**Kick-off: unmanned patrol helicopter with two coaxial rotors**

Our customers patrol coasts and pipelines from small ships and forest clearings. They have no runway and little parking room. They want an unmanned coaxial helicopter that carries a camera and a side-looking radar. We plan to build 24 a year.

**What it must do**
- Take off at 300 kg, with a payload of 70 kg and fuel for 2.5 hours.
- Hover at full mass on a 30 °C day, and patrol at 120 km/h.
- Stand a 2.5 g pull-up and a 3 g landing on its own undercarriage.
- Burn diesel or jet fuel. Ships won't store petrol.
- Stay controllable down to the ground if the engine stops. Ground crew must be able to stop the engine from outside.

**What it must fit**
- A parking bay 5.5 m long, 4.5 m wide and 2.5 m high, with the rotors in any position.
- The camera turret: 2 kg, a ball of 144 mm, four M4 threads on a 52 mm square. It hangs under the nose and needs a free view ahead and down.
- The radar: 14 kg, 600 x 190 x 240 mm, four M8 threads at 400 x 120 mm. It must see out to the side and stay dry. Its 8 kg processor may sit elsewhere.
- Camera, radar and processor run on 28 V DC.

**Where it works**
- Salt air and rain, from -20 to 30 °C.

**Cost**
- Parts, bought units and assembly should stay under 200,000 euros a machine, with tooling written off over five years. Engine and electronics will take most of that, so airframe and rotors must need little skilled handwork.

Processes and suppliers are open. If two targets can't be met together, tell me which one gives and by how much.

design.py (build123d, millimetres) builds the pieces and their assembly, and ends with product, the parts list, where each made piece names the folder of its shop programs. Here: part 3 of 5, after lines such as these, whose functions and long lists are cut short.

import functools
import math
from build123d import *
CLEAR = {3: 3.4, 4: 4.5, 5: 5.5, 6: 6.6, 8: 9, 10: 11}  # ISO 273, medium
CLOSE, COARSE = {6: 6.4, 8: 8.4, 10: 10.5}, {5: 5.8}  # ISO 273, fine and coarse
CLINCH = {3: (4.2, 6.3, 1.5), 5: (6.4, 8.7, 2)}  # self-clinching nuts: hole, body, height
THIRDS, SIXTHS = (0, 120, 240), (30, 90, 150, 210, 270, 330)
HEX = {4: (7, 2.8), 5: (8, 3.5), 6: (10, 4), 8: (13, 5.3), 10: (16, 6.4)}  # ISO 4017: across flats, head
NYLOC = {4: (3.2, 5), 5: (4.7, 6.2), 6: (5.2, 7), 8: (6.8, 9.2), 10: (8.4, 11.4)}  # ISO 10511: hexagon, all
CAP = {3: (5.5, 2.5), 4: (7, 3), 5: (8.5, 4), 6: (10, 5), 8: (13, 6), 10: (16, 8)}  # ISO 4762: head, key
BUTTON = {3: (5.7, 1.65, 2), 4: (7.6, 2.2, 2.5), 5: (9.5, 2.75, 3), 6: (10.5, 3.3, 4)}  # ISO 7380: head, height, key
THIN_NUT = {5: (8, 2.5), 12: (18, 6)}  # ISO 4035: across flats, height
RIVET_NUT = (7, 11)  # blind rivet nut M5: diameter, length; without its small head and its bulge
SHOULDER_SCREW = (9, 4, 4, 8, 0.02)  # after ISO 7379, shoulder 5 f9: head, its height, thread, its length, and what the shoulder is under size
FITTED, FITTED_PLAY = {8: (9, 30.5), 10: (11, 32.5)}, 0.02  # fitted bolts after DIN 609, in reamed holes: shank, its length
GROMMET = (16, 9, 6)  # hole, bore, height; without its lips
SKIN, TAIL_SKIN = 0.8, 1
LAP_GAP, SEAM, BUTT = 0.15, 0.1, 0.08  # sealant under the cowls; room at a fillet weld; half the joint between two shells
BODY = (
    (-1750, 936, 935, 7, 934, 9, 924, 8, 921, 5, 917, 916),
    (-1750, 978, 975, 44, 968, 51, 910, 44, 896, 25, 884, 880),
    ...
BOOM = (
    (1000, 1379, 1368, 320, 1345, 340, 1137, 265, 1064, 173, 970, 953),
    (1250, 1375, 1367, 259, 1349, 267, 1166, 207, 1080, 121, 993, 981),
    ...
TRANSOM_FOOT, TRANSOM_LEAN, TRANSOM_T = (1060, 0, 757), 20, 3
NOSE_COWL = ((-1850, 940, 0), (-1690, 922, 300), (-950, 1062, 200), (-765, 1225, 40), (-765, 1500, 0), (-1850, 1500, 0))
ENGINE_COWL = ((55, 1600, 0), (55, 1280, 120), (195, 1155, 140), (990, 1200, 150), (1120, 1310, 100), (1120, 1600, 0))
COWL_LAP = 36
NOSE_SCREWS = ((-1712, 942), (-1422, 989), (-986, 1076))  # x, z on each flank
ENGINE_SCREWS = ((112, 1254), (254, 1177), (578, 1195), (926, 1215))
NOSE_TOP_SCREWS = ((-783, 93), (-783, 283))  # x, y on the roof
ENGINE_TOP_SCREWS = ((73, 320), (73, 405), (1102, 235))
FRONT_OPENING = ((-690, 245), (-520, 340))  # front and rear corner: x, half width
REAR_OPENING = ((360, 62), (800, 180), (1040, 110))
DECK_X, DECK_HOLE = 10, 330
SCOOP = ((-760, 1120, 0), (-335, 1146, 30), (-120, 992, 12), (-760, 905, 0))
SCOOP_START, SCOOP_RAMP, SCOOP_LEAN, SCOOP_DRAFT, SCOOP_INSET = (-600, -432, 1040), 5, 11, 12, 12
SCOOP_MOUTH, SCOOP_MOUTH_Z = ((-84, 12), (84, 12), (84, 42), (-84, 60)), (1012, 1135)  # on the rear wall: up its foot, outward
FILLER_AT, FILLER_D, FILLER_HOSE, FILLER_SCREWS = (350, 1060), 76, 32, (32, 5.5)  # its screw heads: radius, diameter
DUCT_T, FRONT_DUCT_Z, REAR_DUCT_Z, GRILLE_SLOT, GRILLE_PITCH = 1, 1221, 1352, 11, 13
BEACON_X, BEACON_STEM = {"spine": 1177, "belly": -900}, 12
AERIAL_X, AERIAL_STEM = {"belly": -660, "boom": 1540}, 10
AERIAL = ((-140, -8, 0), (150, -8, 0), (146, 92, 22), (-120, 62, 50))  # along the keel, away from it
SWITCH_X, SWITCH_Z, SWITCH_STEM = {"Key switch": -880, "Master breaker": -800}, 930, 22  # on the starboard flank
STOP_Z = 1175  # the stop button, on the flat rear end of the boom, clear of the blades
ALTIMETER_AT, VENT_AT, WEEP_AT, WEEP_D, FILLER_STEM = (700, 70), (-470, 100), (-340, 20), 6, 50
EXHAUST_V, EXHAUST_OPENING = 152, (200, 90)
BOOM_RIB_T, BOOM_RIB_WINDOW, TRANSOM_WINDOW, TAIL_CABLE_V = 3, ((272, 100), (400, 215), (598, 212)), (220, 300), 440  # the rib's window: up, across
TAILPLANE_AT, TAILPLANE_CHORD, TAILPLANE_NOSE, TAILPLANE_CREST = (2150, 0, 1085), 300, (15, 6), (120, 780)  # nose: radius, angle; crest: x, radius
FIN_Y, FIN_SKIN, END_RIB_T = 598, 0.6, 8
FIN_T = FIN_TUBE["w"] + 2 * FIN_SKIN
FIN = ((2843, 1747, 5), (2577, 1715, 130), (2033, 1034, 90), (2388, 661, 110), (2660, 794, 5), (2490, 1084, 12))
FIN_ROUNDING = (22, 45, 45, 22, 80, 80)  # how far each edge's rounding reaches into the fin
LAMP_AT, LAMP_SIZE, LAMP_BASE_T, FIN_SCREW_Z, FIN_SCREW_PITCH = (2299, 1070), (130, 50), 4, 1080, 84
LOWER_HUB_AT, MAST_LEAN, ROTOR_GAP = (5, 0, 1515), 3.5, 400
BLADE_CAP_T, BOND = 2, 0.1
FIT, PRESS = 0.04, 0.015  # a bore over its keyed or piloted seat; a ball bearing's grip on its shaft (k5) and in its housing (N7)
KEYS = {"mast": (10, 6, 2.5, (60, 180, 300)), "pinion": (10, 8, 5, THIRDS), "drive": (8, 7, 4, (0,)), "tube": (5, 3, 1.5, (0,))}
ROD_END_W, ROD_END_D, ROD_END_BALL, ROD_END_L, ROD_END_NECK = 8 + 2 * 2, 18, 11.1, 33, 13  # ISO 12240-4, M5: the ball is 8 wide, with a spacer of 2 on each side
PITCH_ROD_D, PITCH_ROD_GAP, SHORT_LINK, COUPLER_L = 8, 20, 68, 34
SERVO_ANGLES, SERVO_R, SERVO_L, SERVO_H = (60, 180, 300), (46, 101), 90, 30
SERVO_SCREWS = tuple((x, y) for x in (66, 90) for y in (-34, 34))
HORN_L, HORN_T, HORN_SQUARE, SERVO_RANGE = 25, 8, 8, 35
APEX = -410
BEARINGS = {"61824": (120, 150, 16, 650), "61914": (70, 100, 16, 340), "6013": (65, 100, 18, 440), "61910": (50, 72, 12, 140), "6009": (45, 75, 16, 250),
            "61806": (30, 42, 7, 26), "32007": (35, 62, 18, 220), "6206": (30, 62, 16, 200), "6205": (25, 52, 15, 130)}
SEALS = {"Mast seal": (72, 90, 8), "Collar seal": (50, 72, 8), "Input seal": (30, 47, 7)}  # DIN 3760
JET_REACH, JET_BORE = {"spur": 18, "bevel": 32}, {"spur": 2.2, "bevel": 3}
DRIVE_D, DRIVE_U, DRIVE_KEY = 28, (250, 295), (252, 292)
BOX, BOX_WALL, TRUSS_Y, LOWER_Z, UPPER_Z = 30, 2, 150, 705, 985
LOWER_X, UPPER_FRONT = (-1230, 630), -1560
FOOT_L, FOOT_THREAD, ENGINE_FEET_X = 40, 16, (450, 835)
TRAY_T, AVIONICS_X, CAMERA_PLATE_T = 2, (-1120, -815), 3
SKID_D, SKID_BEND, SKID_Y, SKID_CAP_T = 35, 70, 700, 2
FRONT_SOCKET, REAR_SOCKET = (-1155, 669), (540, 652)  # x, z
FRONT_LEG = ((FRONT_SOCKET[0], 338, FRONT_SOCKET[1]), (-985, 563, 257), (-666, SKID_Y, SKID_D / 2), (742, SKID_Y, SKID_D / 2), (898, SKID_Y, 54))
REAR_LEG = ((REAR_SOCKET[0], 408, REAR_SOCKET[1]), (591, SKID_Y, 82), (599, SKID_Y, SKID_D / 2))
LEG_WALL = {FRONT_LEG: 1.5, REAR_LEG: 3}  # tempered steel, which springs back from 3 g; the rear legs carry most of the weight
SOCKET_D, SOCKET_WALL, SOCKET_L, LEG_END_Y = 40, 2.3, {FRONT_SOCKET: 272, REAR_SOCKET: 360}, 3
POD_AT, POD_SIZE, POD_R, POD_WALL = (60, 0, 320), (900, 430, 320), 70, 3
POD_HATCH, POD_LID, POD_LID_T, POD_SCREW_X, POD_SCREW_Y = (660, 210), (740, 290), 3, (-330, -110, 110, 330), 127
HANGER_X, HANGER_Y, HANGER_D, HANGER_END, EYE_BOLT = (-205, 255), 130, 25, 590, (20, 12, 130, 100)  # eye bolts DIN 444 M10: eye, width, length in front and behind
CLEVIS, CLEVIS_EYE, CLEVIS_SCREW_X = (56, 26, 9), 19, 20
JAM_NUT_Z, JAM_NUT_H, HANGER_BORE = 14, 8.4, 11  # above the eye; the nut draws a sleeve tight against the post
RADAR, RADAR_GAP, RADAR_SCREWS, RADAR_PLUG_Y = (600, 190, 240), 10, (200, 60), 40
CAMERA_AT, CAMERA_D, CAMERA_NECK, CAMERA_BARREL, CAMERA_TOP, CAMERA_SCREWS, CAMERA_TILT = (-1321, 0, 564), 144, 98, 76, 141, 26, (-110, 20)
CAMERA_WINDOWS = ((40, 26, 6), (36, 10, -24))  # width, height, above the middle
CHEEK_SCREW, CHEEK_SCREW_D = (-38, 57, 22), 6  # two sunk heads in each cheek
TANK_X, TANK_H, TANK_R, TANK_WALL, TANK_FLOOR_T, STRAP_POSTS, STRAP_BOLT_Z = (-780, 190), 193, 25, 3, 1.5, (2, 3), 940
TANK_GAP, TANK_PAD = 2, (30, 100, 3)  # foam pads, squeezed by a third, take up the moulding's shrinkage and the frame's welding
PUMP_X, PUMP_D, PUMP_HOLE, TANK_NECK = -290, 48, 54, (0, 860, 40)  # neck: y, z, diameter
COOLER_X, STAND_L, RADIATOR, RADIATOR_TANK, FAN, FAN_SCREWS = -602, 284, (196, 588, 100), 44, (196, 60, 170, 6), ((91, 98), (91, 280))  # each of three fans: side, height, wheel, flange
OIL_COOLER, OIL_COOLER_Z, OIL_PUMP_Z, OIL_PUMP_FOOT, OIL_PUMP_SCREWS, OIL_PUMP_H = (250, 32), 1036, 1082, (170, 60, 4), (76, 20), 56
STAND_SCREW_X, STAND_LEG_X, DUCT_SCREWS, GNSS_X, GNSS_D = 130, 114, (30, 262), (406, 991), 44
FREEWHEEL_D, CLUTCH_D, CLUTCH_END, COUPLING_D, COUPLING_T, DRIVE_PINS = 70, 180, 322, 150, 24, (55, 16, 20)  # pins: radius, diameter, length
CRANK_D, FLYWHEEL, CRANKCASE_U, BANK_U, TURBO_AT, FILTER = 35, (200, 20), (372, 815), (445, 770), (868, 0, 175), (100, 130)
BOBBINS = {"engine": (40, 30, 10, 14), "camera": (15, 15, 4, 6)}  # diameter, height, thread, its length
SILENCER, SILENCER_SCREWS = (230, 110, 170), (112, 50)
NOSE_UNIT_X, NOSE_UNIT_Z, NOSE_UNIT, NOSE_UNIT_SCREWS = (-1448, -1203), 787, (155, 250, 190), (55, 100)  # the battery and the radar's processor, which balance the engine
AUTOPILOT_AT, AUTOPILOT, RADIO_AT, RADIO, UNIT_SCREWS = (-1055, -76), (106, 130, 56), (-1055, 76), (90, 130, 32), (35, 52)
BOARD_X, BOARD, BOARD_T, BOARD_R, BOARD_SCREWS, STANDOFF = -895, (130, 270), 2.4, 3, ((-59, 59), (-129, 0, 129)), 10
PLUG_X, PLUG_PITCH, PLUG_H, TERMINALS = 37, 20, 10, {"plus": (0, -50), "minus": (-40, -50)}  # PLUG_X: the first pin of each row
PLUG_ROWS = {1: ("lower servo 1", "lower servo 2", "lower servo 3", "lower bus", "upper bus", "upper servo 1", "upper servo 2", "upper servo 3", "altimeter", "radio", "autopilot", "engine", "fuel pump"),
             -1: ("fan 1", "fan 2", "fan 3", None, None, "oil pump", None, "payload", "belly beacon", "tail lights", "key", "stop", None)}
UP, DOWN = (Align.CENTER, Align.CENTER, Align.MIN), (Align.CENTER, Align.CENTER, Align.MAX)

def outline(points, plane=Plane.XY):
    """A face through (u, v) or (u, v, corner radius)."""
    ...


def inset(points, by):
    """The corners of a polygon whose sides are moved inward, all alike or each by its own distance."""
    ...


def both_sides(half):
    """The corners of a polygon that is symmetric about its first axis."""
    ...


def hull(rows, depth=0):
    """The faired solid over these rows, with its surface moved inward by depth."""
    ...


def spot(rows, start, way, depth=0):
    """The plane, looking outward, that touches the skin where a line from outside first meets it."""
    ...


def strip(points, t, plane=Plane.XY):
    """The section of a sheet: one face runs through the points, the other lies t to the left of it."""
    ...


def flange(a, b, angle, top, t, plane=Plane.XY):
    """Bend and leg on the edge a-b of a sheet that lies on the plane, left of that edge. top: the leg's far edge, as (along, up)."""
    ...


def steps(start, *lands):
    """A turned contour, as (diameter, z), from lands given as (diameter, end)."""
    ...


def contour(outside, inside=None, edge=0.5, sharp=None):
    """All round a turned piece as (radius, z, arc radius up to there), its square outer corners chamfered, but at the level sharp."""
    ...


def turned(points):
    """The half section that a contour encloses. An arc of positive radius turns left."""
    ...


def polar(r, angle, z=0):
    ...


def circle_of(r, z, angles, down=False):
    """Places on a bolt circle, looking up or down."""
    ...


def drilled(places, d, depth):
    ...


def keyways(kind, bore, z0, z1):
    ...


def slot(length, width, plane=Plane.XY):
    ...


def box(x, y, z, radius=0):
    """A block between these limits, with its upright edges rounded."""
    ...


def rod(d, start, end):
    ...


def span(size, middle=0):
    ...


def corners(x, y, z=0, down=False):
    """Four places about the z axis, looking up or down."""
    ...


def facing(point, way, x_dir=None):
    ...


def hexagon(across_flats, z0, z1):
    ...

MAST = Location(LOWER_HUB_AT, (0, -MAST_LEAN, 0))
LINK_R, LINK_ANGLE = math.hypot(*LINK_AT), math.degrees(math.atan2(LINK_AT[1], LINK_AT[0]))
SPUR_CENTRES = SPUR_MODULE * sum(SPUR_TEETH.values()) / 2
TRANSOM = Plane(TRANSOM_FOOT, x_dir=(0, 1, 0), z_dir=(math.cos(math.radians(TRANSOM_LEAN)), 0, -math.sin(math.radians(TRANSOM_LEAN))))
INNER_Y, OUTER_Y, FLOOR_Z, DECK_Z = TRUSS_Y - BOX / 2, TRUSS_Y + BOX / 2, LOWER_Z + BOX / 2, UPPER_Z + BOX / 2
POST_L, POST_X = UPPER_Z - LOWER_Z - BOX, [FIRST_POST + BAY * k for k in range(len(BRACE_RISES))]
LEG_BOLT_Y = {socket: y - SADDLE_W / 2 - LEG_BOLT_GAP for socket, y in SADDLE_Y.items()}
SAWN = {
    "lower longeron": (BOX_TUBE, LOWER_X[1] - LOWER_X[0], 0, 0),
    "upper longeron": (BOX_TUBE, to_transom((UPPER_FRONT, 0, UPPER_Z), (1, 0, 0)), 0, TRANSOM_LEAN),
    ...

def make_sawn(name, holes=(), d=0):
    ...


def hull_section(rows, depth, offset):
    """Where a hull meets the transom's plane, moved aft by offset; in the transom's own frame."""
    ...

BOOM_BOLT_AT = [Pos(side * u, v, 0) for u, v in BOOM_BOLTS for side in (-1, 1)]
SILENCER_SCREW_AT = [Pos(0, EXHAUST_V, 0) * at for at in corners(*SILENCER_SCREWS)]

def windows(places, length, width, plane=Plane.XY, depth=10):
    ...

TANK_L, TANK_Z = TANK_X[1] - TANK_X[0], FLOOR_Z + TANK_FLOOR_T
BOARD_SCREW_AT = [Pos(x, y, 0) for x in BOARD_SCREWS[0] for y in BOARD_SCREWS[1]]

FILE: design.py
def make_camera_plate():
    root, rear = LOWER_X[0] - CAMERA_AT[0], POST_X[0] - BOX - CAMERA_AT[0]
    with BuildPart() as plate:
        extrude(outline(both_sides([(-45, 45, 16), (root, OUTER_Y - 5, 10), (rear, OUTER_Y - 5, 6)])), CAMERA_PLATE_T)
        Hole(15)
        with Locations(*corners(CAMERA_SCREWS, CAMERA_SCREWS)):
            Hole(CLEAR[4] / 2)
    return plate.part


RADIATOR_Z = FRONT_DUCT_Z - RADIATOR[2]
FAN_AT = [Pos(0, k * FAN[0]) for k in (-1, 0, 1)]
FAN_SCREW_AT = [at for x, y in FAN_SCREWS for at in corners(x, y, 0, True)]
OIL_PUMP_AT = facing((STAND_LEG_X, 0, OIL_PUMP_Z), (1, 0, 0), (0, 1, 0))
OIL_COOLER_SCREW_AT = [facing((side * STAND_LEG_X, y, OIL_COOLER_Z), (side, 0, 0)) for side in (-1, 1) for y in span(OIL_COOLER[0] - 80)]


def make_radiator_stand():
    leg, t = STAND_LEG_X, TRAY_T
    side = [(STAND_L / 2, DECK_Z + t), (leg, DECK_Z + t, t), (leg, RADIATOR_Z, 2 * t)]
    with BuildPart() as stand:
        extrude(strip([*side, *((-p[0], *p[1:]) for p in side[::-1])], t, Plane.XZ), OUTER_Y, both=True)
        add(box(span(2 * leg - 4 * t), span(RADIATOR[1]), (RADIATOR_Z - t, RADIATOR_Z), 6))
        drilled([at * Pos(0, 0, RADIATOR_Z) for at in FAN_AT], FAN[2], t)
        drilled([Pos(0, 0, RADIATOR_Z - t) * at for at in FAN_SCREW_AT], COARSE[5], t)
        drilled(corners(STAND_SCREW_X, TRUSS_Y, DECK_Z + t) + OIL_COOLER_SCREW_AT, CLEAR[5], t)
        drilled([OIL_PUMP_AT * at for at in corners(*OIL_PUMP_SCREWS)], CLINCH[5][0], t)
        windows([(side * 122, OIL_PUMP_Z - 8) for side in (-1, 1)], 56, 56, Plane.YZ, STAND_L)
    return stand.part

# ---- Skids
def leg_path(socket, points, side):
    return [Vector(x, side * y, z) for x, y, z in ((socket[0], LEG_END_Y, socket[1]), *points)]


def leg_bolt(socket, side):
    inboard = -math.copysign(1, socket[0])
    return facing((socket[0] + inboard * SOCKET_D / 2, side * LEG_BOLT_Y[socket], socket[1]), (inboard, 0, 0))


def make_leg(socket, points, side):
    path = leg_path(socket, points, side)
    with BuildPart() as leg:
        with BuildLine():
            FilletPolyline(*path, radius=SKID_BEND)
        with BuildSketch(Plane(path[0], z_dir=path[1] - path[0])):
            Circle(SKID_D / 2)
            Circle(SKID_D / 2 - LEG_WALL[points], mode=Mode.SUBTRACT)
        sweep()
        drilled([leg_bolt(socket, side)], CLEAR[6], SOCKET_D)
        if points is REAR_LEG:
            drilled([facing(path[-1] + Vector(SKID_D, 0, 0), (1, 0, 0))], SKID_D, 2 * SKID_D)
    return leg.part


def make_port_skid():
    return make_leg(FRONT_SOCKET, FRONT_LEG, -1)


def make_starboard_skid():
    return make_leg(FRONT_SOCKET, FRONT_LEG, 1)


def make_port_rear_leg():
    return make_leg(REAR_SOCKET, REAR_LEG, -1)


def make_starboard_rear_leg():
    return make_leg(REAR_SOCKET, REAR_LEG, 1)


def make_skid_cap():
    with BuildPart() as cap:
        Cylinder(SKID_D / 2, SKID_CAP_T, align=UP)
    return cap.part


# ---- Body and boom
@functools.cache
def cowl_screws(flank, roof, sides=(-1, 1)):
    return [spot(BODY, (x, s * 600, z), (0, -s, 0)) for s in sides for x, z in flank] + [spot(BODY, (x, s * y, 1600), (0, 0, -1)) for s in sides for x, y in roof]


SCOOP_FLOOR = Plane(Plane(SCOOP_START, x_dir=(1, 0, 0), z_dir=(0, -1, 0)).location * Rot(SCOOP_LEAN, 0, 0) * Rot(0, SCOOP_RAMP, 0))
SCOOP_PLAN = [(x - SCOOP_START[0], z - SCOOP_START[2], r) for x, z, r in SCOOP]


@functools.cache
def scoop(grow=0):
    """The wedge that the port scoop takes out of the flank."""
    slope = math.tan(math.radians(SCOOP_DRAFT))
    return Solid.make_loft([outline(inset(SCOOP_PLAN, SCOOP_INSET - grow * math.hypot(1, slope) - slope * h), SCOOP_FLOOR.offset(h)).outer_wire() for h in (-grow, 140)], ruled=True)


def scoop_wall():
    """The inside of the port scoop's rear wall: x up its foot, y outward, z into the body."""
    top, foot = (SCOOP_FLOOR.from_local_coords((u, v, 0)) for u, v, _ in inset(SCOOP_PLAN, SCOOP_INSET)[1:3])
    normal = (top - foot).cross(SCOOP_FLOOR.z_dir).rotate(Axis(foot, top - foot), SCOOP_DRAFT)
    return Plane((top + foot) / 2, x_dir=top - foot, z_dir=normal).offset(SKIN)


def scoop_mouth():
    """The mouth's corners, seen from above."""
    return [(*tuple(scoop_wall().from_local_coords((u, v, 0)))[:2], 5) for u, v in SCOOP_MOUTH]


@functools.cache
def fittings():
    """Where the fittings sit on the body, with the holes that they take."""
    plug = Plane(POD * Pos(0, RADAR_PLUG_Y, 0))
    return {"Spine beacon": (spot(BODY, (BEACON_X["spine"], 0, 1600), (0, 0, -1)), BEACON_STEM), "Belly beacon": (spot(BODY, (BEACON_X["belly"], 0, 300), (0, 0, 1)), BEACON_STEM),
            "Belly aerial": (spot(BODY, (AERIAL_X["belly"], 0, 300), (0, 0, 1)), AERIAL_STEM), "Fuel filler": (spot(BODY, (FILLER_AT[0], -600, FILLER_AT[1]), (0, 1, 0)), FILLER_STEM),
            **{name: (spot(BODY, (x, 600, SWITCH_Z), (0, -1, 0)), SWITCH_STEM) for name, x in SWITCH_X.items()}, "Radar altimeter": (spot(BODY, (*ALTIMETER_AT, 300), (0, 0, 1)), SWITCH_STEM),
            "Tank vent": (spot(BODY, (*VENT_AT, 300), (0, 0, 1)), GROMMET[0]), "Radar cable": (spot(BODY, plug.origin, plug.z_dir), GROMMET[0])}


POD, POD_TOP = Pos(POD_AT) * Rot(0, -MAST_LEAN, 0), POD_SIZE[2] / 2


def shell_holes(side):
    """Round holes of a body shell, as (place, diameter, depth each way)."""
    screws = cowl_screws(NOSE_SCREWS + ENGINE_SCREWS, NOSE_TOP_SCREWS + ENGINE_TOP_SCREWS, (side,))
    along = lambda start, way: facing(spot(BODY, start, way).origin, -way)
    return [*((at.location, RIVET_NUT[0], 6) for at in screws), *((at.location, d + 0.4, 6) for at, d in fittings().values() if side * at.origin.Y > -1),
            *((along((x, side * 600, z), -side * Vector(0, 1, 0)), SKID_D + 3, 40) for x, z in (FRONT_SOCKET, REAR_SOCKET)),
            *((along((x, side * HANGER_Y, 300), Vector(0, 0, 1)), HANGER_D + 2, 30) for x in HANGER_X), (Pos(*CAMERA_AT[:2], CAMERA_AT[2] + CAMERA_D / 2), CAMERA_NECK + 8, 40),
            (Pos(DECK_X, 0, LOWER_HUB_AT[2] - 80), DECK_HOLE, 60), (spot(BODY, (WEEP_AT[0], side * WEEP_AT[1], 300), (0, 0, 1)).location, WEEP_D, 6)]


def opening(half):
    return both_sides([(*p, 12) for p in half])


@functools.cache
def bare_shell():
    """The port shell as it leaves the press, trimmed."""
    with BuildPart(mode=Mode.PRIVATE) as shell:
        add(hull(BODY))
        split(bisect_by=Plane.XZ.offset(BUTT))
        split(bisect_by=TRANSOM.offset(-BOND), keep=Keep.BOTTOM)
        add(scoop(), mode=Mode.SUBTRACT)
        for cowl in (NOSE_COWL, ENGINE_COWL):
            extrude(outline(inset(cowl, COWL_LAP), Plane.XZ), 600, both=True, mode=Mode.SUBTRACT)
        add(hull(BODY, SKIN).cut(scoop(SKIN)), mode=Mode.SUBTRACT)
        extrude(outline(opening(FRONT_OPENING), Plane.XY.offset(FRONT_DUCT_Z)), 150, mode=Mode.SUBTRACT)
        extrude(outline(scoop_mouth(), Plane.XY.offset(SCOOP_MOUTH_Z[0])), SCOOP_MOUTH_Z[1] - SCOOP_MOUTH_Z[0], mode=Mode.SUBTRACT)
    return shell.part


def make_body_shell(side):
    with BuildPart() as shell:
        add(bare_shell() if side < 0 else bare_shell().mirror(Plane.XZ))
        add([Solid.make_cylinder(d / 2, 2 * reach, Plane(at).offset(-reach)) for at, d, reach in shell_holes(side)], mode=Mode.SUBTRACT)
    return shell.part


def make_port_shell():
    return make_body_shell(-1)


def make_starboard_shell():
    return make_body_shell(1)


def make_cowl(side_view, screws, cuts=()):
    with BuildPart() as cowl:
        add(hull(BODY, -LAP_GAP - SKIN))
        extrude(outline(side_view, Plane.XZ), 600, both=True, mode=Mode.INTERSECT)
        add(hull(BODY, -LAP_GAP), mode=Mode.SUBTRACT)
        add([*cuts, *(Solid.make_cylinder(CLEAR[5] / 2, 12, at.offset(-6)) for at in screws)], mode=Mode.SUBTRACT)
    return cowl.part


def make_nose_cowl():
    return make_cowl(NOSE_COWL, cowl_screws(NOSE_SCREWS, NOSE_TOP_SCREWS))


def make_engine_cowl():
    deck = rod(DECK_HOLE, (DECK_X, 0, REAR_DUCT_Z), (DECK_X, 0, LOWER_HUB_AT[2]))
    return make_cowl(ENGINE_COWL, cowl_screws(ENGINE_SCREWS, ENGINE_TOP_SCREWS), [deck, Solid.extrude(outline(opening(REAR_OPENING), Plane.XY.offset(REAR_DUCT_Z)), (0, 0, 100))])


def make_duct(half, z, depth, slots, holes=(), relief=1.5):
    """A slotted tray under an opening; its walls rise to the inside of the skin."""
    floor, plane = inset(both_sides(half)[::-1], -1), Plane.XY.offset(z)
    with BuildPart() as duct:
        extrude(outline(floor, plane), DUCT_T)
        for a, b in zip(floor, [*floor[1:], floor[0]]):
            way = (Vector(*b) - Vector(*a)).normalized()
            a, b = (Vector(*p) + way * side * (relief if abs(way.X) < 0.1 and p[0] > sum(q[0] for q in half) / len(half) else 1.5) for p, side in ((a, 1), (b, -1)))
            count = max(2, round((b - a).length / 40))
            rises = [spot(BODY, a + (b - a) * (k / count) + Vector(way.Y, -way.X, 0) * 1.5 * DUCT_T + Vector(0, 0, 1600), (0, 0, -1), depth).origin.Z for k in range(count + 1)]
            add(flange(tuple(a), tuple(b), 90, [((b - a).length * k / count, rise - z - 2 * DUCT_T - 2 * BOND) for k, rise in enumerate(rises)], DUCT_T, plane))
        add([Solid.extrude(Pos(x, y, z) * slot(length, GRILLE_SLOT).rotate(Axis.Z, 90), (0, 0, DUCT_T)) for x, y, length in slots], mode=Mode.SUBTRACT)
        for places, d in holes:
            drilled([at * Pos(0, 0, z + DUCT_T) for at in places], d, DUCT_T)
    return duct.part


DUCT_SCREW_AT = [Pos(COOLER_X, 0) * at for at in corners(*DUCT_SCREWS)]
GNSS_PLACES = [Pos(x, 0) for x in GNSS_X]


def make_front_duct():
    slots = [(x, y, 152) for x in range(FRONT_OPENING[0][0] + 14, FRONT_OPENING[1][0] - 10, GRILLE_PITCH) for y in (-160, 0, 160)]
    return make_duct(FRONT_OPENING, FRONT_DUCT_Z, SKIN, slots, [(DUCT_SCREW_AT, CLEAR[4])], 26)


def make_rear_duct():
    edge = lambda x: min(a[1] + (b[1] - a[1]) * (x - a[0]) / (b[0] - a[0]) for a, b in zip(REAR_OPENING, REAR_OPENING[1:])) - 14
    web = lambda x: GNSS_D / 2 if min(abs(x - aerial) for aerial in GNSS_X) < GNSS_D / 2 else 6
    slots = [(x, side * (web(x) + edge(x)) / 2, edge(x) - web(x)) for x in range(REAR_OPENING[0][0] + 20, REAR_OPENING[-1][0] - 12, GRILLE_PITCH) for side in (-1, 1)]
    return make_duct(REAR_OPENING, REAR_DUCT_Z, -LAP_GAP, slots, [(GNSS_PLACES, BEACON_STEM + 0.4)])


def make_scoop_grille():
    (u0, v0), (u1, _), (_, v1), (_, v2) = SCOOP_MOUTH
    with BuildPart() as grille:
        extrude(outline([(*p, 3) for p in inset(SCOOP_MOUTH, -4)]), DUCT_T)
        for u in range(u0 + 8, u1 - 4, 8):
            extrude(Pos(u, v0 + (high := v2 + (v1 - v2) * (u - u0) / (u1 - u0) - v0) / 2) * slot(high - 6, 4).rotate(Axis.Z, 90), DUCT_T, mode=Mode.SUBTRACT)
    return grille.part


def tailplane_corners():
    (radius, angle), (crest, arc) = TAILPLANE_NOSE, TAILPLANE_CREST
    apex = radius - radius / math.sin(math.radians(angle))
    top = [(TAILPLANE_CHORD, TAIL_SKIN + SEAM), (crest, (crest - apex) * math.tan(math.radians(angle)), arc)]
    return [*top, (apex, 0, radius), *((p[0], -p[1], *p[2:]) for p in top[::-1])]


def boom_aerial_spot():
    return spot(BOOM, (AERIAL_X["boom"], 0, 300), (0, 0, 1))


STOP_AT = Plane((BOOM[-1][0], 0, STOP_Z), z_dir=(1, 0, 0))


@functools.cache
def make_port_boom_shell():
    with BuildPart() as shell:
        add(hull(BOOM))
        split(bisect_by=Plane.XZ.offset(BUTT))
        split(bisect_by=TRANSOM.offset(TRANSOM_T + BUTT))
        extrude(Pos(TAILPLANE_AT) * outline(inset(tailplane_corners(), -SEAM), Plane.XZ), 300, both=True, mode=Mode.SUBTRACT)
        add(hull(BOOM, TAIL_SKIN), mode=Mode.SUBTRACT)
        drilled([boom_aerial_spot().offset(6).location], AERIAL_STEM + 0.4, 12)
        drilled([STOP_AT.offset(6).location], SWITCH_STEM + 0.4, 12)
    return shell.part


def make_starboard_boom_shell():
    with BuildPart() as shell:
        add(make_port_boom_shell().mirror(Plane.XZ))
    return shell.part


def make_boom_rib():
    with BuildPart() as rib_plate:
        extrude(hull_section(BOOM, TAIL_SKIN + 0.6, TRANSOM_T + BOOM_RIB_T), BOOM_RIB_T, dir=(0, 0, 1))
        extrude(outline(both_sides([(*p, 30) for p in BOOM_RIB_WINDOW])).rotate(Axis.Z, 90), BOOM_RIB_T, mode=Mode.SUBTRACT)
        with Locations(*BOOM_BOLT_AT):
            Hole(CLINCH[5][0] / 2)
    return rib_plate.part


# ---- Tailplane and fins
TAIL_HALF_SPAN = FIN_Y - FIN_T / 2
FIN_SCREW_AT = [(x, FIN_SCREW_Z) for x in span(FIN_SCREW_PITCH, LAMP_AT[0])]
TAIL_CABLE_X, TAIL_CABLE_Z = 95, 20


def make_tailplane():
    with BuildPart() as plane:
        extrude(strip(tailplane_corners(), TAIL_SKIN, Plane.XZ), TAIL_HALF_SPAN, both=True)
        drilled([Pos(TAIL_CABLE_X, 0, TAIL_CABLE_Z + 10)], GROMMET[0] + 0.4, 20)
    return plane.part


def make_end_rib():
    x0, _, z0 = TAILPLANE_AT
    with BuildPart() as end:
        extrude(outline(inset(tailplane_corners(), TAIL_SKIN + SEAM)), END_RIB_T)
        split(bisect_by=Plane.YZ.offset(TAILPLANE_CHORD - 40), keep=Keep.BOTTOM)
        drilled([Pos(x - x0, z - z0, END_RIB_T) for x, z in FIN_SCREW_AT], 5, END_RIB_T)
        drilled([Pos(LAMP_AT[0] - x0, FIN_SCREW_Z - z0, END_RIB_T)], 8, END_RIB_T)
        drilled([Pos(x, 0, END_RIB_T) for x in (34, 70)], 20, END_RIB_T)
    return end.part


@functools.cache
def fin(depth=0):
    """Half a fin, from its middle plane toward port, with its surface moved inward by depth."""
    levels = [(math.cos(a), math.sin(a)) for a in map(math.radians, (0, 20, 40, 60, 75, 90))]
    return Solid.make_loft([outline(inset(FIN, [reach - (reach - depth) * c for reach in FIN_ROUNDING]), Plane.XZ.offset((FIN_T / 2 - depth) * s)).outer_wire() for c, s in levels])


@functools.cache
def make_left_fin_skin():
    with BuildPart() as skin:
        add(fin())
        split(bisect_by=Plane.XZ.offset(BUTT))
        add(fin(FIN_SKIN), mode=Mode.SUBTRACT)
        for points, d in ((FIN_SCREW_AT, CLEAR[5]), ([(LAMP_AT[0], FIN_SCREW_Z)], 8)):
            drilled([facing((x, -FIN_T, z), (0, -1, 0)) for x, z in points], d, FIN_T)
    return skin.part


def make_right_fin_skin():
    with BuildPart() as skin:
        add(make_left_fin_skin().mirror(Plane.XZ))
    return skin.part


# ---- Pod and tank
def rounded_box(size, radius):
    block = Solid.make_box(*size, Plane(-Vector(size) / 2))
    return block.fillet(radius, block.edges())


POD_SCREW_AT = [Pos(x, side * POD_SCREW_Y, 0) for x in POD_SCREW_X for side in (-1, 1)]
EYE_SHIFT = (POD_TOP + POD_LID_T + CLEVIS_EYE) * math.tan(math.radians(MAST_LEAN))
CLEVIS_AT = [Pos((x - POD_AT[0]) / math.cos(math.radians(MAST_LEAN)) + EYE_SHIFT, side * HANGER_Y, 0) for x in HANGER_X for side in (-1, 1)]
CLEVIS_SCREW_AT = [at * Pos(x, 0, 0) for at in CLEVIS_AT for x in (-CLEVIS_SCREW_X, CLEVIS_SCREW_X)]
EYE_AT = [POD * at * Pos(0, 0, POD_TOP + POD_LID_T + CLEVIS_EYE) * Rot(0, MAST_LEAN, 0) for at in CLEVIS_AT]
SAWN |= {name: ({"type": "tube", "d": HANGER_D, "wall": (HANGER_D - HANGER_BORE) / 2}, HANGER_END - eye.position.Z - JAM_NUT_Z - JAM_NUT_H, 0, 0)
         for name, eye in (("front hanger sleeve", EYE_AT[0]), ("rear hanger sleeve", EYE_AT[2]))}


def make_front_hanger_sleeve():
    return make_sawn("front hanger sleeve")


def make_rear_hanger_sleeve():
    return make_sawn("rear hanger sleeve")


def make_pod_shell():
    with BuildPart() as pod:
        add(rounded_box(POD_SIZE, POD_R))
        add(rounded_box([size - 2 * POD_WALL for size in POD_SIZE], POD_R - POD_WALL), mode=Mode.SUBTRACT)
        windows([(0, 0)], *POD_HATCH, Plane.XY.offset(POD_TOP))
        drilled([at * Pos(0, 0, POD_TOP) for at in POD_SCREW_AT], RIVET_NUT[0], 2 * POD_WALL)
        drilled([at * Pos(0, 0, POD_TOP) for at in CLEVIS_SCREW_AT], 12, 2 * POD_WALL)
    return pod.part


def make_pod_lid():
    with BuildPart() as lid:
        add(box(span(POD_LID[0]), span(POD_LID[1]), (0, POD_LID_T), 24))
        with Locations(*POD_SCREW_AT):
            Hole(CLEAR[5] / 2)
        with Locations(*CLEVIS_SCREW_AT):
            Hole(CLEAR[5] / 2)
        with Locations(*corners(*RADAR_SCREWS)):
            Hole(CLEAR[8] / 2)
        with Locations((0, RADAR_PLUG_Y)):
            Hole(11)
    return lid.part


def make_pod_clevis():
    (length, width, foot), ear = CLEVIS, EYE_BOLT[0] / 2 + 1
    with BuildPart() as clevis:
        extrude(outline([(-length / 2, 0), (length / 2, 0), (length / 2, foot, 2), (ear, foot, 4.5), (ear, CLEVIS_EYE + ear, ear), (-ear, CLEVIS_EYE + ear, ear), (-ear, foot, 4.5), (-length / 2, foot, 2)], Plane.XZ), width / 2, both=True)
        add(box(span(length), span(EYE_BOLT[1] + 0.2), (CLEVIS_EYE - ear, 2 * CLEVIS_EYE)), mode=Mode.SUBTRACT)
        drilled([facing((0, width / 2, CLEVIS_EYE), (0, 1, 0))], CLOSE[10], width)
        drilled([Pos(x, 0, foot) for x in (-CLEVIS_SCREW_X, CLEVIS_SCREW_X)], 5, foot)
    return clevis.part


TANK_SIZE, TANK_AT = (TANK_L, 2 * INNER_Y - 2 * TANK_GAP, TANK_H), Vector(sum(TANK_X) / 2, 0, TANK_Z + TANK_H / 2)
PUMP_AT, TANK_NECK_AT = Pos(PUMP_X - TANK_AT.X, 0, TANK_H / 2), facing((TANK_L / 2, TANK_NECK[0], TANK_NECK[1] - TANK_AT.Z), (1, 0, 0))


def make_fuel_tank():
    with BuildPart() as tank:
        add(rounded_box(TANK_SIZE, TANK_R))
        add(rounded_box([size - 2 * TANK_WALL for size in TANK_SIZE], TANK_R - TANK_WALL), mode=Mode.SUBTRACT)
        drilled([PUMP_AT], PUMP_HOLE, 2 * TANK_WALL)
        drilled([TANK_NECK_AT], TANK_NECK[2], 2 * TANK_WALL)
    return tank.part


# ---- Standard parts
def make_screw(kind, d, length):
    with BuildPart() as screw:
        Cylinder(d / 2, length, align=DOWN)
        if kind == "ISO4017":
            add(hexagon(HEX[d][0], 0, HEX[d][1]))
        elif kind == "ISO4762":
            Cylinder(CAP[d][0] / 2, d, align=UP)
            add(hexagon(CAP[d][1], d / 2, d), mode=Mode.SUBTRACT)
        elif kind == "ISO7380":
            head, high, key = BUTTON[d]
            revolve(turned([(0, 0, 0), (head / 2, 0, 0), (head / 2, 0.15 * high, 0), (0.3 * head, high, 0.6 * head), (0, high, 0)]), Axis.Z)
            add(hexagon(key, 0.35 * high, high), mode=Mode.SUBTRACT)
        else:
            add(hexagon(d / 2, -d / 2, 0), mode=Mode.SUBTRACT)
    return screw.part


def make_fitted_bolt(d, length):
    shank, plain = FITTED[d]
    with BuildPart() as bolt:
        revolve(turned(contour([*steps(-length, (d, -plain)), *steps(0.5 - plain, (shank - FITTED_PLAY, 0))], None, 0)), Axis.Z)
        add(hexagon(HEX[d][0], 0, HEX[d][1]))
    return bolt.part


def make_shoulder_screw(d, length):
    head, high, thread_d, thread_l, under = SHOULDER_SCREW
    with BuildPart() as screw:
        revolve(turned(contour(steps(-length - thread_l, (thread_d, -length), (d - under, 0), (head, high)), None, 0)), Axis.Z)
        add(hexagon(d / 2, high / 2, high), mode=Mode.SUBTRACT)
    return screw.part


def make_nut(kind, d):
    with BuildPart() as nut:
        if kind == "CLINCH":
            Cylinder(CLINCH[d][1] / 2, CLINCH[d][2], align=UP)
            Cylinder(CLINCH[d][0] / 2, 0.9, align=DOWN)
        elif kind == "ISO4032":
            add(hexagon(HEX[d][0], 0, JAM_NUT_H))
        else:
            add(hexagon(HEX[d][0], 0, NYLOC[d][0]) if kind == "ISO10511" else hexagon(THIN_NUT[d][0], 0, THIN_NUT[d][1]))
        if kind == "ISO10511":
            Cylinder(0.47 * HEX[d][0], NYLOC[d][1], align=UP)
        Hole(d / 2)
    return nut.part


def make_ring(outside, bore, high, z=0):
    with BuildPart() as ring:
        add(rod(outside, (0, 0, z), (0, 0, z + high)))
        if bore:
            Hole(bore / 2)
    return ring.part


def make_ring_nut(d, outside, high):
    with BuildPart() as nut:
        Cylinder(outside / 2, high, align=UP)
        Hole(d / 2)
        with PolarLocations(outside / 2, 4):
            Box(5, 6, 3 * high, mode=Mode.SUBTRACT)
    return nut.part


def make_standoff():
    with BuildPart() as standoff:
        Cylinder(CLINCH[3][0] / 2, STANDOFF, align=UP)
        Hole(1.5)
    return standoff.part


def make_bearing_ring(name, outer):
    bore, outside, width, _ = BEARINGS[name]
    split_d, ball = (bore + outside) / 2, (outside - bore) / 8
    track = lambda d, play: [(d, 0), (d, width / 2 - ball - play), (d + ball, width / 2 - play / 2), (d + ball, width / 2 + play / 2), (d, width / 2 + ball + play), (d, width)]
    with BuildPart() as ring:
        revolve(turned(contour(steps(0, (outside, width)), track(split_d + 0.1, 0.02)) if outer else contour(track(split_d, 0.01), steps(0, (bore, width)))), Axis.Z)
    return ring.part


def make_seal(name):
    bore, outside, width = SEALS[name]
    with BuildPart() as seal:
        revolve(turned(contour(steps(0, (outside, width)), [(bore + 6, 0), (bore, 2), (bore, 3), (bore + 2, width)], 0)), Axis.Z)
    return seal.part


def make_key(kind, z0, z1):
    width, high, _, _ = KEYS[kind]
    with BuildPart() as key:
        extrude(slot(z1 - z0, width), high)
    return key.part


def make_rod_end():
    with BuildPart() as end:
        Cylinder(ROD_END_D / 2, ROD_END_W / 2)
        add([rod(5.9, (0, 0, 0), (ROD_END_NECK, 0, 0)), rod(5, (0, 0, 0), (ROD_END_L, 0, 0))])
        Sphere(ROD_END_BALL / 2 + 0.03, mode=Mode.SUBTRACT)
    return end.part


def make_rod_end_ball():
    waist = math.sqrt(ROD_END_BALL**2 - 7**2) / 2
    with BuildPart() as ball:
        revolve(turned(contour([(7, -ROD_END_W / 2), (7, -waist), (7, waist, ROD_END_BALL / 2), (7, ROD_END_W / 2)], steps(-ROD_END_W / 2, (5, ROD_END_W / 2)), 0)), Axis.Z)
    return ball.part


def make_coupler():
    with BuildPart() as coupler:
        add(hexagon(HEX[5][0], *span(COUPLER_L)))
        Hole(2.5)
    return coupler.part


def make_eye_bolt(length):
    eye, width = EYE_BOLT[:2]
    with BuildPart() as bolt:
        add([rod(eye, (0, -width / 2, 0), (0, width / 2, 0)), rod(10, (0, 0, 0), (0, 0, length))])
        add(rod(10, (0, -width, 0), (0, width, 0)), mode=Mode.SUBTRACT)
    return bolt.part


def make_fitting(d, length, across_flats, high, nose=None):
    """A threaded plug, sensor or nipple; nose: diameter, length, and a nipple's bore."""
    with BuildPart() as fitting:
        Cylinder(d / 2, length, align=DOWN)
        add(hexagon(across_flats, 0, high))
        if nose:
            Cylinder(nose[0] / 2, high + nose[1], align=UP)
            for bore in nose[2:]:
                Hole(bore / 2)
    return fitting.part


def make_oil_jet(mesh):
    """A hose nipple with a lance; the bevel gears' one sprays from its side, at the pinion."""
    reach = JET_REACH[mesh]
    with BuildPart() as jet:
        add([make_fitting(12, 10, 17, 5, (10, 15)), rod(8, (0, 0, 0), (0, 0, -reach))])
        drilled([Pos(0, 0, 20)], 6, reach + 18)
        drilled([facing((0, 4, 5 - reach), (0, 1, 0)) if mesh == "bevel" else facing((0, 0, -reach), (0, 0, -1))], JET_BORE[mesh], 4)
    return jet.part


def make_bobbin(use):
    d, high, thread, length = BOBBINS[use]
    with BuildPart() as bobbin:
        revolve(turned(contour([*steps(-length, (thread, 0), (d, 2)), (d, high - 2, -1.4 * high), (d, high)], None, 0)), Axis.Z)
        drilled([Pos(0, 0, high)], thread, length)
    return bobbin.part


def make_unit(size, screws, d, sockets=(), down=True, radius=6):
    """A case on z = 0 with four tapped holes below or above; sockets: (place, diameter, length)."""
    with BuildPart() as unit:
        add(box(span(size[0]), span(size[1]), (0, size[2]), radius))
        add([Solid.make_cylinder(across / 2, length, Plane(at)) for at, across, length in sockets])
        drilled(corners(*screws, 0 if down else size[2], down), d, 2.5 * d)
    return unit.part


HORN_AT = facing((LINK_R - ROD_END_W / 2 - HORN_T, -HORN_L, 0), (1, 0, 0), (0, 1, 0))
SERVO_SOCKET = facing((SERVO_R[1] - 26, SERVO_L / 2, -8), (0, 1, 0))


def servo_spindle(play=0):
    return revolve(HORN_AT * turned(contour(steps(-16 - play, (14 + 2 * play, -10 + play), (12 + 2 * play, 0)), None, 0)), Axis(HORN_AT), mode=Mode.PRIVATE)


def make_servo():
    with BuildPart() as servo:
        add(box(SERVO_R, span(SERVO_L), span(SERVO_H), 5))
        add(Solid.make_cylinder(4.5, 4, Plane(SERVO_SOCKET)))
        add(servo_spindle(0.04), mode=Mode.SUBTRACT)
        drilled([Pos(x, y, SERVO_H / 2) for x, y in SERVO_SCREWS], 5, 10)
    return servo.part


def make_servo_output():
    with BuildPart() as output:
        add(servo_spindle())
        add(HORN_AT * box(span(HORN_SQUARE - 2 * FIT), span(HORN_SQUARE - 2 * FIT), (0, HORN_T - 0.2)))
        drilled([HORN_AT * Pos(0, 0, HORN_T)], 5, 12)
    return output.part


def make_camera_base():
    with BuildPart() as base:
        revolve(turned(contour(steps(CAMERA_D / 2 + 14.1, (CAMERA_NECK, CAMERA_TOP)))), Axis.Z)
        add(rod(12, (0, 0, CAMERA_TOP), (0, 0, CAMERA_TOP + 8)))
        add(camera_spigot(0.05), mode=Mode.SUBTRACT)
        drilled(corners(CAMERA_SCREWS, CAMERA_SCREWS, CAMERA_TOP), 4, 8)
    return base.part


def camera_spigot(play=0):
    foot = CAMERA_D / 2 + 14
    return Solid.revolve(turned(contour(steps(foot, (50 + 2 * play, foot + 12 - play), (60 + 2 * play, foot + 18 + play)), None, 0)), 360, Axis.Z)


def make_camera_yoke():
    with BuildPart() as yoke:
        Sphere(CAMERA_D / 2)
        Cylinder(CAMERA_NECK / 2, CAMERA_D / 2 + 14, align=UP)
        add(Solid.make_sphere(CAMERA_D / 2 + 0.5).intersect(box(span(2 * CAMERA_D), span(CAMERA_BARREL + 0.4), span(2 * CAMERA_D))), mode=Mode.SUBTRACT)
        add(camera_spigot())
        for out in (Vector(CHEEK_SCREW[0], j * CHEEK_SCREW[1], k * CHEEK_SCREW[2]).normalized() for j in (-1, 1) for k in (-1, 1)):
            drilled([facing(out * CAMERA_D / 2, out)], CHEEK_SCREW_D, 1.5)
            add(facing(out * CAMERA_D / 2, out) * hexagon(2.5, -3, 0), mode=Mode.SUBTRACT)
        add(rod(24.1, (0, -CAMERA_BARREL / 2 - 10.1, 0), (0, CAMERA_BARREL / 2 + 10.1, 0)), mode=Mode.SUBTRACT)
    return yoke.part


def camera_window(k):
    """A pane's face toward the nose, set as far forward as its corners stay within the ball."""
    width, high, z = CAMERA_WINDOWS[k]
    return Pos(-math.sqrt(CAMERA_D**2 / 4 - (width / 2) ** 2 - (abs(z) + high / 2) ** 2), 0, z) * outline(both_sides([(y, high / 2, 3) for y in span(width)]), Plane.YZ)

def make_camera_barrel():
    with BuildPart() as barrel:
        Sphere(CAMERA_D / 2, rotation=(90, 0, 0))
        Box(CAMERA_D, CAMERA_BARREL, CAMERA_D, mode=Mode.INTERSECT)
        add(rod(24, (0, -CAMERA_BARREL / 2 - 10, 0), (0, CAMERA_BARREL / 2 + 10, 0)))
        for k in range(len(CAMERA_WINDOWS)):
            extrude(Pos(3, 0, 0) * camera_window(k), 20, dir=(-1, 0, 0), mode=Mode.SUBTRACT)
    return barrel.part


def make_camera_window(k):
    with BuildPart() as window:
        extrude(camera_window(k), 3, dir=(1, 0, 0))
    return window.part


def make_panel_unit(stem, length, head, dome):
    """A flange with a cap on it, and a threaded stem behind; head and dome: diameter, height."""
    with BuildPart() as unit:
        round_off = min(dome[0] / 2 - 1, 0.6 * dome[1])
        revolve(turned(contour([*steps(-length, (stem, 0), head, (dome[0], head[1] + dome[1] - round_off)), (dome[0] - 2 * round_off, head[1] + dome[1], round_off)])), Axis.Z)
    return unit.part


def make_fuel_filler():
    with BuildPart() as filler:
        revolve(turned(contour([*steps(-50, (FILLER_HOSE, -22), (FILLER_STEM, 0), (FILLER_D, 1)), (FILLER_D - 8, 4), (58, 4), (58, 2), (56, 2), (56, 5)])), Axis.Z)
        add(box(span(12), span(40), (2.5, 6), 4), mode=Mode.SUBTRACT)
        add(box(span(9), span(37), (2.5, 5.5), 3))
        with PolarLocations(FILLER_SCREWS[0], 4, 45):
            Cylinder(FILLER_SCREWS[1] / 2, 5, align=UP)
            add(hexagon(2, 4, 5), mode=Mode.SUBTRACT)
    return filler.part


def make_aerial(rows, at):
    """A blade on a stem, with a foot that follows the keel."""
    plane = Plane(at.origin, x_dir=Vector(1, 0, 0).project_to_plane(at), z_dir=at.z_dir)
    with BuildPart() as aerial:
        extrude(plane.location * outline(AERIAL, Plane.XZ), 8, both=True)
        fillet(aerial.edges().filter_by(lambda e: abs(e.center().Y) > 7 and plane.to_local_coords(e.center()).Z > 0), 7)
        add(hull(rows, -0.05), mode=Mode.SUBTRACT)
        add(Solid.make_cylinder(AERIAL_STEM / 2, 20, plane.offset(-15)))
    return aerial.part


LAMP_SCREW_AT = [Pos(x - LAMP_AT[0], z - LAMP_AT[1], LAMP_BASE_T) for x, z in FIN_SCREW_AT]


def make_navigation_lamp():
    with BuildPart() as lamp:
        with BuildSketch():
            Ellipse(LAMP_SIZE[0] / 2, LAMP_SIZE[1] / 2)
        extrude(amount=LAMP_BASE_T)
        for z, f in ((LAMP_BASE_T, 1), (16, 0.82), (24, 0.35)):
            with BuildSketch(Plane.XY.offset(z)):
                Ellipse(34 * f, 17 * f)
        loft()
        drilled(LAMP_SCREW_AT, CLEAR[5], LAMP_BASE_T)
    return lamp.part


ENGINE = MAST * Pos(0, 0, APEX - SPUR_CENTRES)  # x runs aft along the crankshaft
ENGINE_FOOT_AT = [Location((x, side * TRUSS_Y, DECK_Z), (0, -MAST_LEAN, 0)) * Pos(0, 0, SAWN["short foot"][1]) for x in ENGINE_FEET_X for side in (-1, 1)]
LUG_T = 12
ENGINE_LUG_AT = [ENGINE.inverse() * at * Pos(0, 0, BOBBINS["engine"][1] + LUG_T) for at in ENGINE_FOOT_AT]
CRANK_NOSE = CLUTCH_END + COUPLING_T
ENGINE_PORTS = {  # place, diameter, length
    "water in": (facing((BANK_U[0], -165, 165), (-1, 0, 0)), 22, 25), "water out": (facing((BANK_U[0], 165, 165), (-1, 0, 0)), 22, 25),
    "fuel": (facing((BANK_U[0] + 20, 14, 135), (-1, 0, 0)), 8, 20), "fuel return": (facing((BANK_U[0] + 20, -14, 135), (-1, 0, 0)), 8, 20),
    "control": (facing((BANK_U[0] + 170, 30, 235), (-1, 0, 0)), 16, 14), "generator": (facing((BANK_U[0] + 20, 0, 185), (-1, 0, 0)), 16, 14),
    "exhaust": (facing((TURBO_AT[0], 55, TURBO_AT[2]), (1, 0, -1)), 36, 60),
}


def crank_journal(play=0):
    u = CRANKCASE_U[0]
    return Solid.revolve(turned(contour(steps(u - 1, (50 + 2 * play, u + 40 - play), (64 + 2 * play, u + 50 + play)), None, 0)), 360, Axis.Z).rotate(Axis.Y, 90)


def make_engine():
    (front, rear), (first, last), (turbo, _, high) = CRANKCASE_U, BANK_U, TURBO_AT
    with BuildPart() as engine:
        extrude(outline(both_sides([(-100, 70, 20), (-40, 108, 40), (60, 108, 20), (100, 60, 10)]), Plane((front, 0, 0), x_dir=(0, 0, 1), z_dir=(1, 0, 0))), rear - front, dir=(1, 0, 0))
        add(box((first + 60, last - 10), span(150), (-185, -90), 25))
        add(rod(76, (front + 10, 45, -122), (first + 70, 45, -122)))
        for lean in (-45, 45):
            pitch = (last - first) / 2
            parts = [box(span(pitch - 22, first + pitch * k), span(116), (60, 205), 45) for k in (0.5, 1.5)] + [box(BANK_U, span(136), (200, 266), 10), box((first + 12, last - 12), span(100), (266, 296), 24)]
            add([part.rotate(Axis.X, lean) for part in parts + [rod(20, (first + pitch * k, 0, 290), (first + pitch * k, 0, 312)) for k in (0.5, 1.5)]])
        add([rod(120, (first + 20, 0, 155), (first + 160, 0, 155)), box((first + 170, last - 10), span(120), (95, 255), 8)])
        add([box((first + 25, first + 155), (-60, 12), (200, 280), 14), rod(44, (first + 90, -24, 280), (first + 90, -24, 294))])
        add([rod(104, (turbo, 20, high), (turbo, 80, high)), rod(96, (turbo, -70, high), (turbo, -20, high)), rod(50, (turbo, -90, high), (turbo, 30, high)), rod(54, (last - 20, 50, high), (turbo, 50, high))])
        for at in ENGINE_LUG_AT:
            u, y, z = at.position
            add(box(span(44, u), sorted((0, y + math.copysign(20, y))), (z - LUG_T, z), 8))
        add([Solid.make_cylinder(d / 2, length, Plane(at)) for at, d, length in ENGINE_PORTS.values()])
        drilled(ENGINE_LUG_AT, CLEAR[10], LUG_T)
        add(crank_journal(0.05), mode=Mode.SUBTRACT)
    return engine.part


def make_crankshaft():
    with BuildPart() as crank:
        add([crank_journal(), rod(FLYWHEEL[0], (CRANK_NOSE, 0, 0), (CRANK_NOSE + FLYWHEEL[1], 0, 0)), rod(CRANK_D, (CLUTCH_END + 1, 0, 0), (CRANKCASE_U[0], 0, 0))])
        add([rod(DRIVE_PINS[1], at.position, at.position + Vector(-COUPLING_T + 2, 0, 0)) for a in THIRDS for at in [Rot(a, 0, 0) * Pos(CRANK_NOSE, 0, DRIVE_PINS[0])]])
    return crank.part


def make_coupling():
    radius, d, length = DRIVE_PINS
    with BuildPart() as coupling:
        add(rod(COUPLING_D, (0, 0, CLUTCH_END), (0, 0, CRANK_NOSE)))
        add([rod(d, polar(radius, a, CLUTCH_END), polar(radius, a, CLUTCH_END - length)) for a in THIRDS])
        drilled([Pos(0, 0, CRANK_NOSE)], CRANK_D, COUPLING_T)
        drilled(circle_of(radius, CRANK_NOSE, SERVO_ANGLES), d, COUPLING_T - 1)
    return coupling.part


def make_clutch():
    with BuildPart() as clutch:
        revolve(turned(contour([(FREEWHEEL_D + 24, DRIVE_U[0]), (FREEWHEEL_D + 24, DRIVE_U[0] + 12), *steps(DRIVE_U[0] + 22, (CLUTCH_D, CLUTCH_END))], steps(DRIVE_U[0], (FREEWHEEL_D, DRIVE_U[1]), (40, CLUTCH_END)))), Axis.Z)
        drilled(circle_of(DRIVE_PINS[0], CLUTCH_END, THIRDS), DRIVE_PINS[1] + 0.1, DRIVE_PINS[2] + 1)
    return clutch.part


def make_freewheel():
    with BuildPart() as freewheel:
        revolve(turned(contour(steps(DRIVE_U[0], (FREEWHEEL_D + 0.05, DRIVE_U[1])), steps(DRIVE_U[0], (DRIVE_D, DRIVE_U[1])))), Axis.Z)
        keyways("drive", DRIVE_D, *DRIVE_U)
    return freewheel.part


def make_air_filter():
    with BuildPart() as air_filter:
        revolve(turned(contour([*steps(0, (58, 20), (FILTER[0], 28)), (FILTER[0] - 6, 28), (FILTER[0] - 16, FILTER[1])], steps(0, (50, 20), (0, FILTER[1]))[:3])), Axis.Z)
    return air_filter.part


SILENCER_INLET = facing((55, EXHAUST_V + SILENCER[1] / 2 - 5, -130), (0, 1, 0))


def make_silencer():
    width, high, length = SILENCER
    with BuildPart() as silencer:
        add([box(span(width + 20), span(high + 14, EXHAUST_V), (-8, 0), 10), box(span(width), span(high, EXHAUST_V), (-length, -8), 50), Solid.make_cylinder(18, 25, Plane(SILENCER_INLET))])
        for x in (-50, 50):
            add(rod(56, (x, EXHAUST_V, 0), (x, EXHAUST_V, TRANSOM_T)))
            drilled([Pos(x, EXHAUST_V, TRANSOM_T)], 52, 60)
        drilled(SILENCER_SCREW_AT, 6, 8)
    return silencer.part


RADIATOR_PORTS = [facing((RADIATOR[0] / 2, side * (RADIATOR[1] - RADIATOR_TANK) / 2, RADIATOR[2] / 2), (1, 0, 0)) for side in (-1, 1)]
OIL_COOLER_PORTS = [facing((60, side * 108, -OIL_COOLER[1] / 2), (0, 0, -1)) for side in (-1, 1)]
OIL_PUMP_PORTS = [Pos(x, y, OIL_PUMP_H) for x in (-52, -20) for y in (14, -14)]  # from the sump, to the cooler; from the spur housing, to the bevel gears
OIL_PUMP_SOCKET = facing((66, 0, OIL_PUMP_H / 2 + 2), (1, 0, 0))
FAN_SOCKETS = [facing((-60, -RADIATOR[1] / 2, z), (0, -1, 0)) for z in (-44, -30, -16)]


def make_radiator():
    with BuildPart() as radiator:
        add([box(span(RADIATOR[0]), span(RADIATOR[1]), (0, RADIATOR[2]), 4), *(Solid.make_cylinder(11, 25, Plane(at)) for at in RADIATOR_PORTS)])
        drilled(FAN_SCREW_AT, 5, 12)
        drilled(corners(*DUCT_SCREWS, RADIATOR[2]), 4, 10)
        with GridLocations(12, 0, 14, 1):
            Box(9, RADIATOR[1] - 2 * RADIATOR_TANK, 3 * RADIATOR[2], mode=Mode.SUBTRACT)
    return radiator.part


def make_fan():
    side, high, wheel, flange_t = FAN
    with BuildPart() as fan:
        add([box(span(side), span(RADIATOR[1]), (-high, 0), 4), *(Solid.make_cylinder(5, 6, Plane(at)) for at in FAN_SOCKETS)])
        drilled(FAN_AT, wheel, high)
        for at in FAN_AT:
            add([at * rod(70, (0, 0, -high), (0, 0, -4)), *(at * Rot(0, 0, 360 * k / 7) * Pos(0, 0, -high / 2) * Rot(35, 0, 0) * box((30, wheel / 2 + 1), span(44), span(2)) for k in range(7))])
        for d, depth in ((COARSE[5], high), (10, high - flange_t)):
            drilled([Pos(0, 0, -high) * at for at in FAN_SCREW_AT], d, depth)
    return fan.part


def make_oil_pump():
    length, width, t = OIL_PUMP_FOOT
    with BuildPart() as pump:
        add([box(span(length), span(width), (0, t), 6), box((-68, -4), span(width - 8), (t, OIL_PUMP_H), 6), rod(50, (-4, 0, OIL_PUMP_SOCKET.position.Z), OIL_PUMP_SOCKET.position)])
        add([Solid.make_cylinder(5, 6, Plane(OIL_PUMP_SOCKET)), *(Solid.make_cylinder(5, 20, Plane(at)) for at in OIL_PUMP_PORTS)])
        drilled(corners(*OIL_PUMP_SCREWS, t), CLEAR[5], t)
    return pump.part


def make_oil_cooler():
    with BuildPart() as cooler:
        add([box(span(2 * STAND_LEG_X - 2 * TRAY_T), span(OIL_COOLER[0]), span(OIL_COOLER[1]), 5), *(Solid.make_cylinder(5, 20, Plane(at)) for at in OIL_COOLER_PORTS)])
        drilled([Pos(0, 0, -OIL_COOLER_Z) * at for at in OIL_COOLER_SCREW_AT], 5, 14)
        with GridLocations(12, 0, 13, 1):
            Box(5, OIL_COOLER[0] - 70, 2 * OIL_COOLER[1], mode=Mode.SUBTRACT)
    return cooler.part


PUMP_PORTS = [facing((26, y, 16), (1, 0, 0)) for y in (14, -14)] + [facing((-26, 0, 16), (-1, 0, 0)), facing((0, 26, 16), (0, 1, 0))]  # feed, return, plug, vent


def make_fuel_pump():
    with BuildPart() as pump:
        revolve(turned(contour(steps(2 * TANK_WALL + 2 - TANK_H, (PUMP_D - 4, -12), (PUMP_D, 0), (PUMP_D + 32, 5), (PUMP_D + 16, 26)))), Axis.Z)
        add([Solid.make_cylinder(4, 20, Plane(at)) for at in PUMP_PORTS])
    return pump.part


def make_tank_pad():
    with BuildPart() as pad:
        Box(*TANK_PAD, align=UP)
    return pad.part


def make_tank_neck():
    d = TANK_NECK[2]
    with BuildPart() as neck:
        revolve(turned(contour(steps(-8, (d, 0), (d + 16, 4), (FILLER_HOSE, 30)), steps(-8, (FILLER_HOSE - 5, 30)))), Axis.Z)
    return neck.part


BATTERY_POSTS = [Pos(50, y, NOSE_UNIT[2]) for y in (-90, 90)]
PROCESSOR_SOCKETS = [Pos(50, y, NOSE_UNIT[2]) for y in (-75, -25, 25, 75)]  # camera, supply, radio, radar
AUTOPILOT_SOCKETS = [facing((AUTOPILOT[0] / 2, y, 38), (1, 0, 0)) for y in (-48, -32, -8, 38, 54)]  # lower bus, upper bus, supply, two aerials
RADIO_SOCKETS = [facing((RADIO[0] / 2, y, 20), (1, 0, 0)) for y in (-20, 38, 54)] + [facing((-RADIO[0] / 2, -51, 20), (-1, 0, 0))]  # supply, two aerials, Ethernet


def make_radar():
    length, width, high = RADAR
    with BuildPart() as radar:
        add(box(span(length), span(width), (-high - RADAR_GAP, -RADAR_GAP), 12))
        add([Solid.make_cylinder(12, RADAR_GAP, Plane(at)) for at in corners(*RADAR_SCREWS, 0, True)] + [rod(18, (0, RADAR_PLUG_Y, -RADAR_GAP), (0, RADAR_PLUG_Y, POD_LID_T + 4))])
        drilled(corners(*RADAR_SCREWS), 8, 20)
    return radar.part


PLUG_AT = {name: (side * PLUG_X, (k - (len(row) - 1) / 2) * PLUG_PITCH) for side, row in PLUG_ROWS.items() for k, name in enumerate(row) if name}


def make_power_board():
    with BuildPart() as board:
        add(box(span(BOARD[0]), span(BOARD[1]), (0, BOARD_T), BOARD_R))
        with Locations(*BOARD_SCREW_AT):
            Hole(1.6)
    return board.part
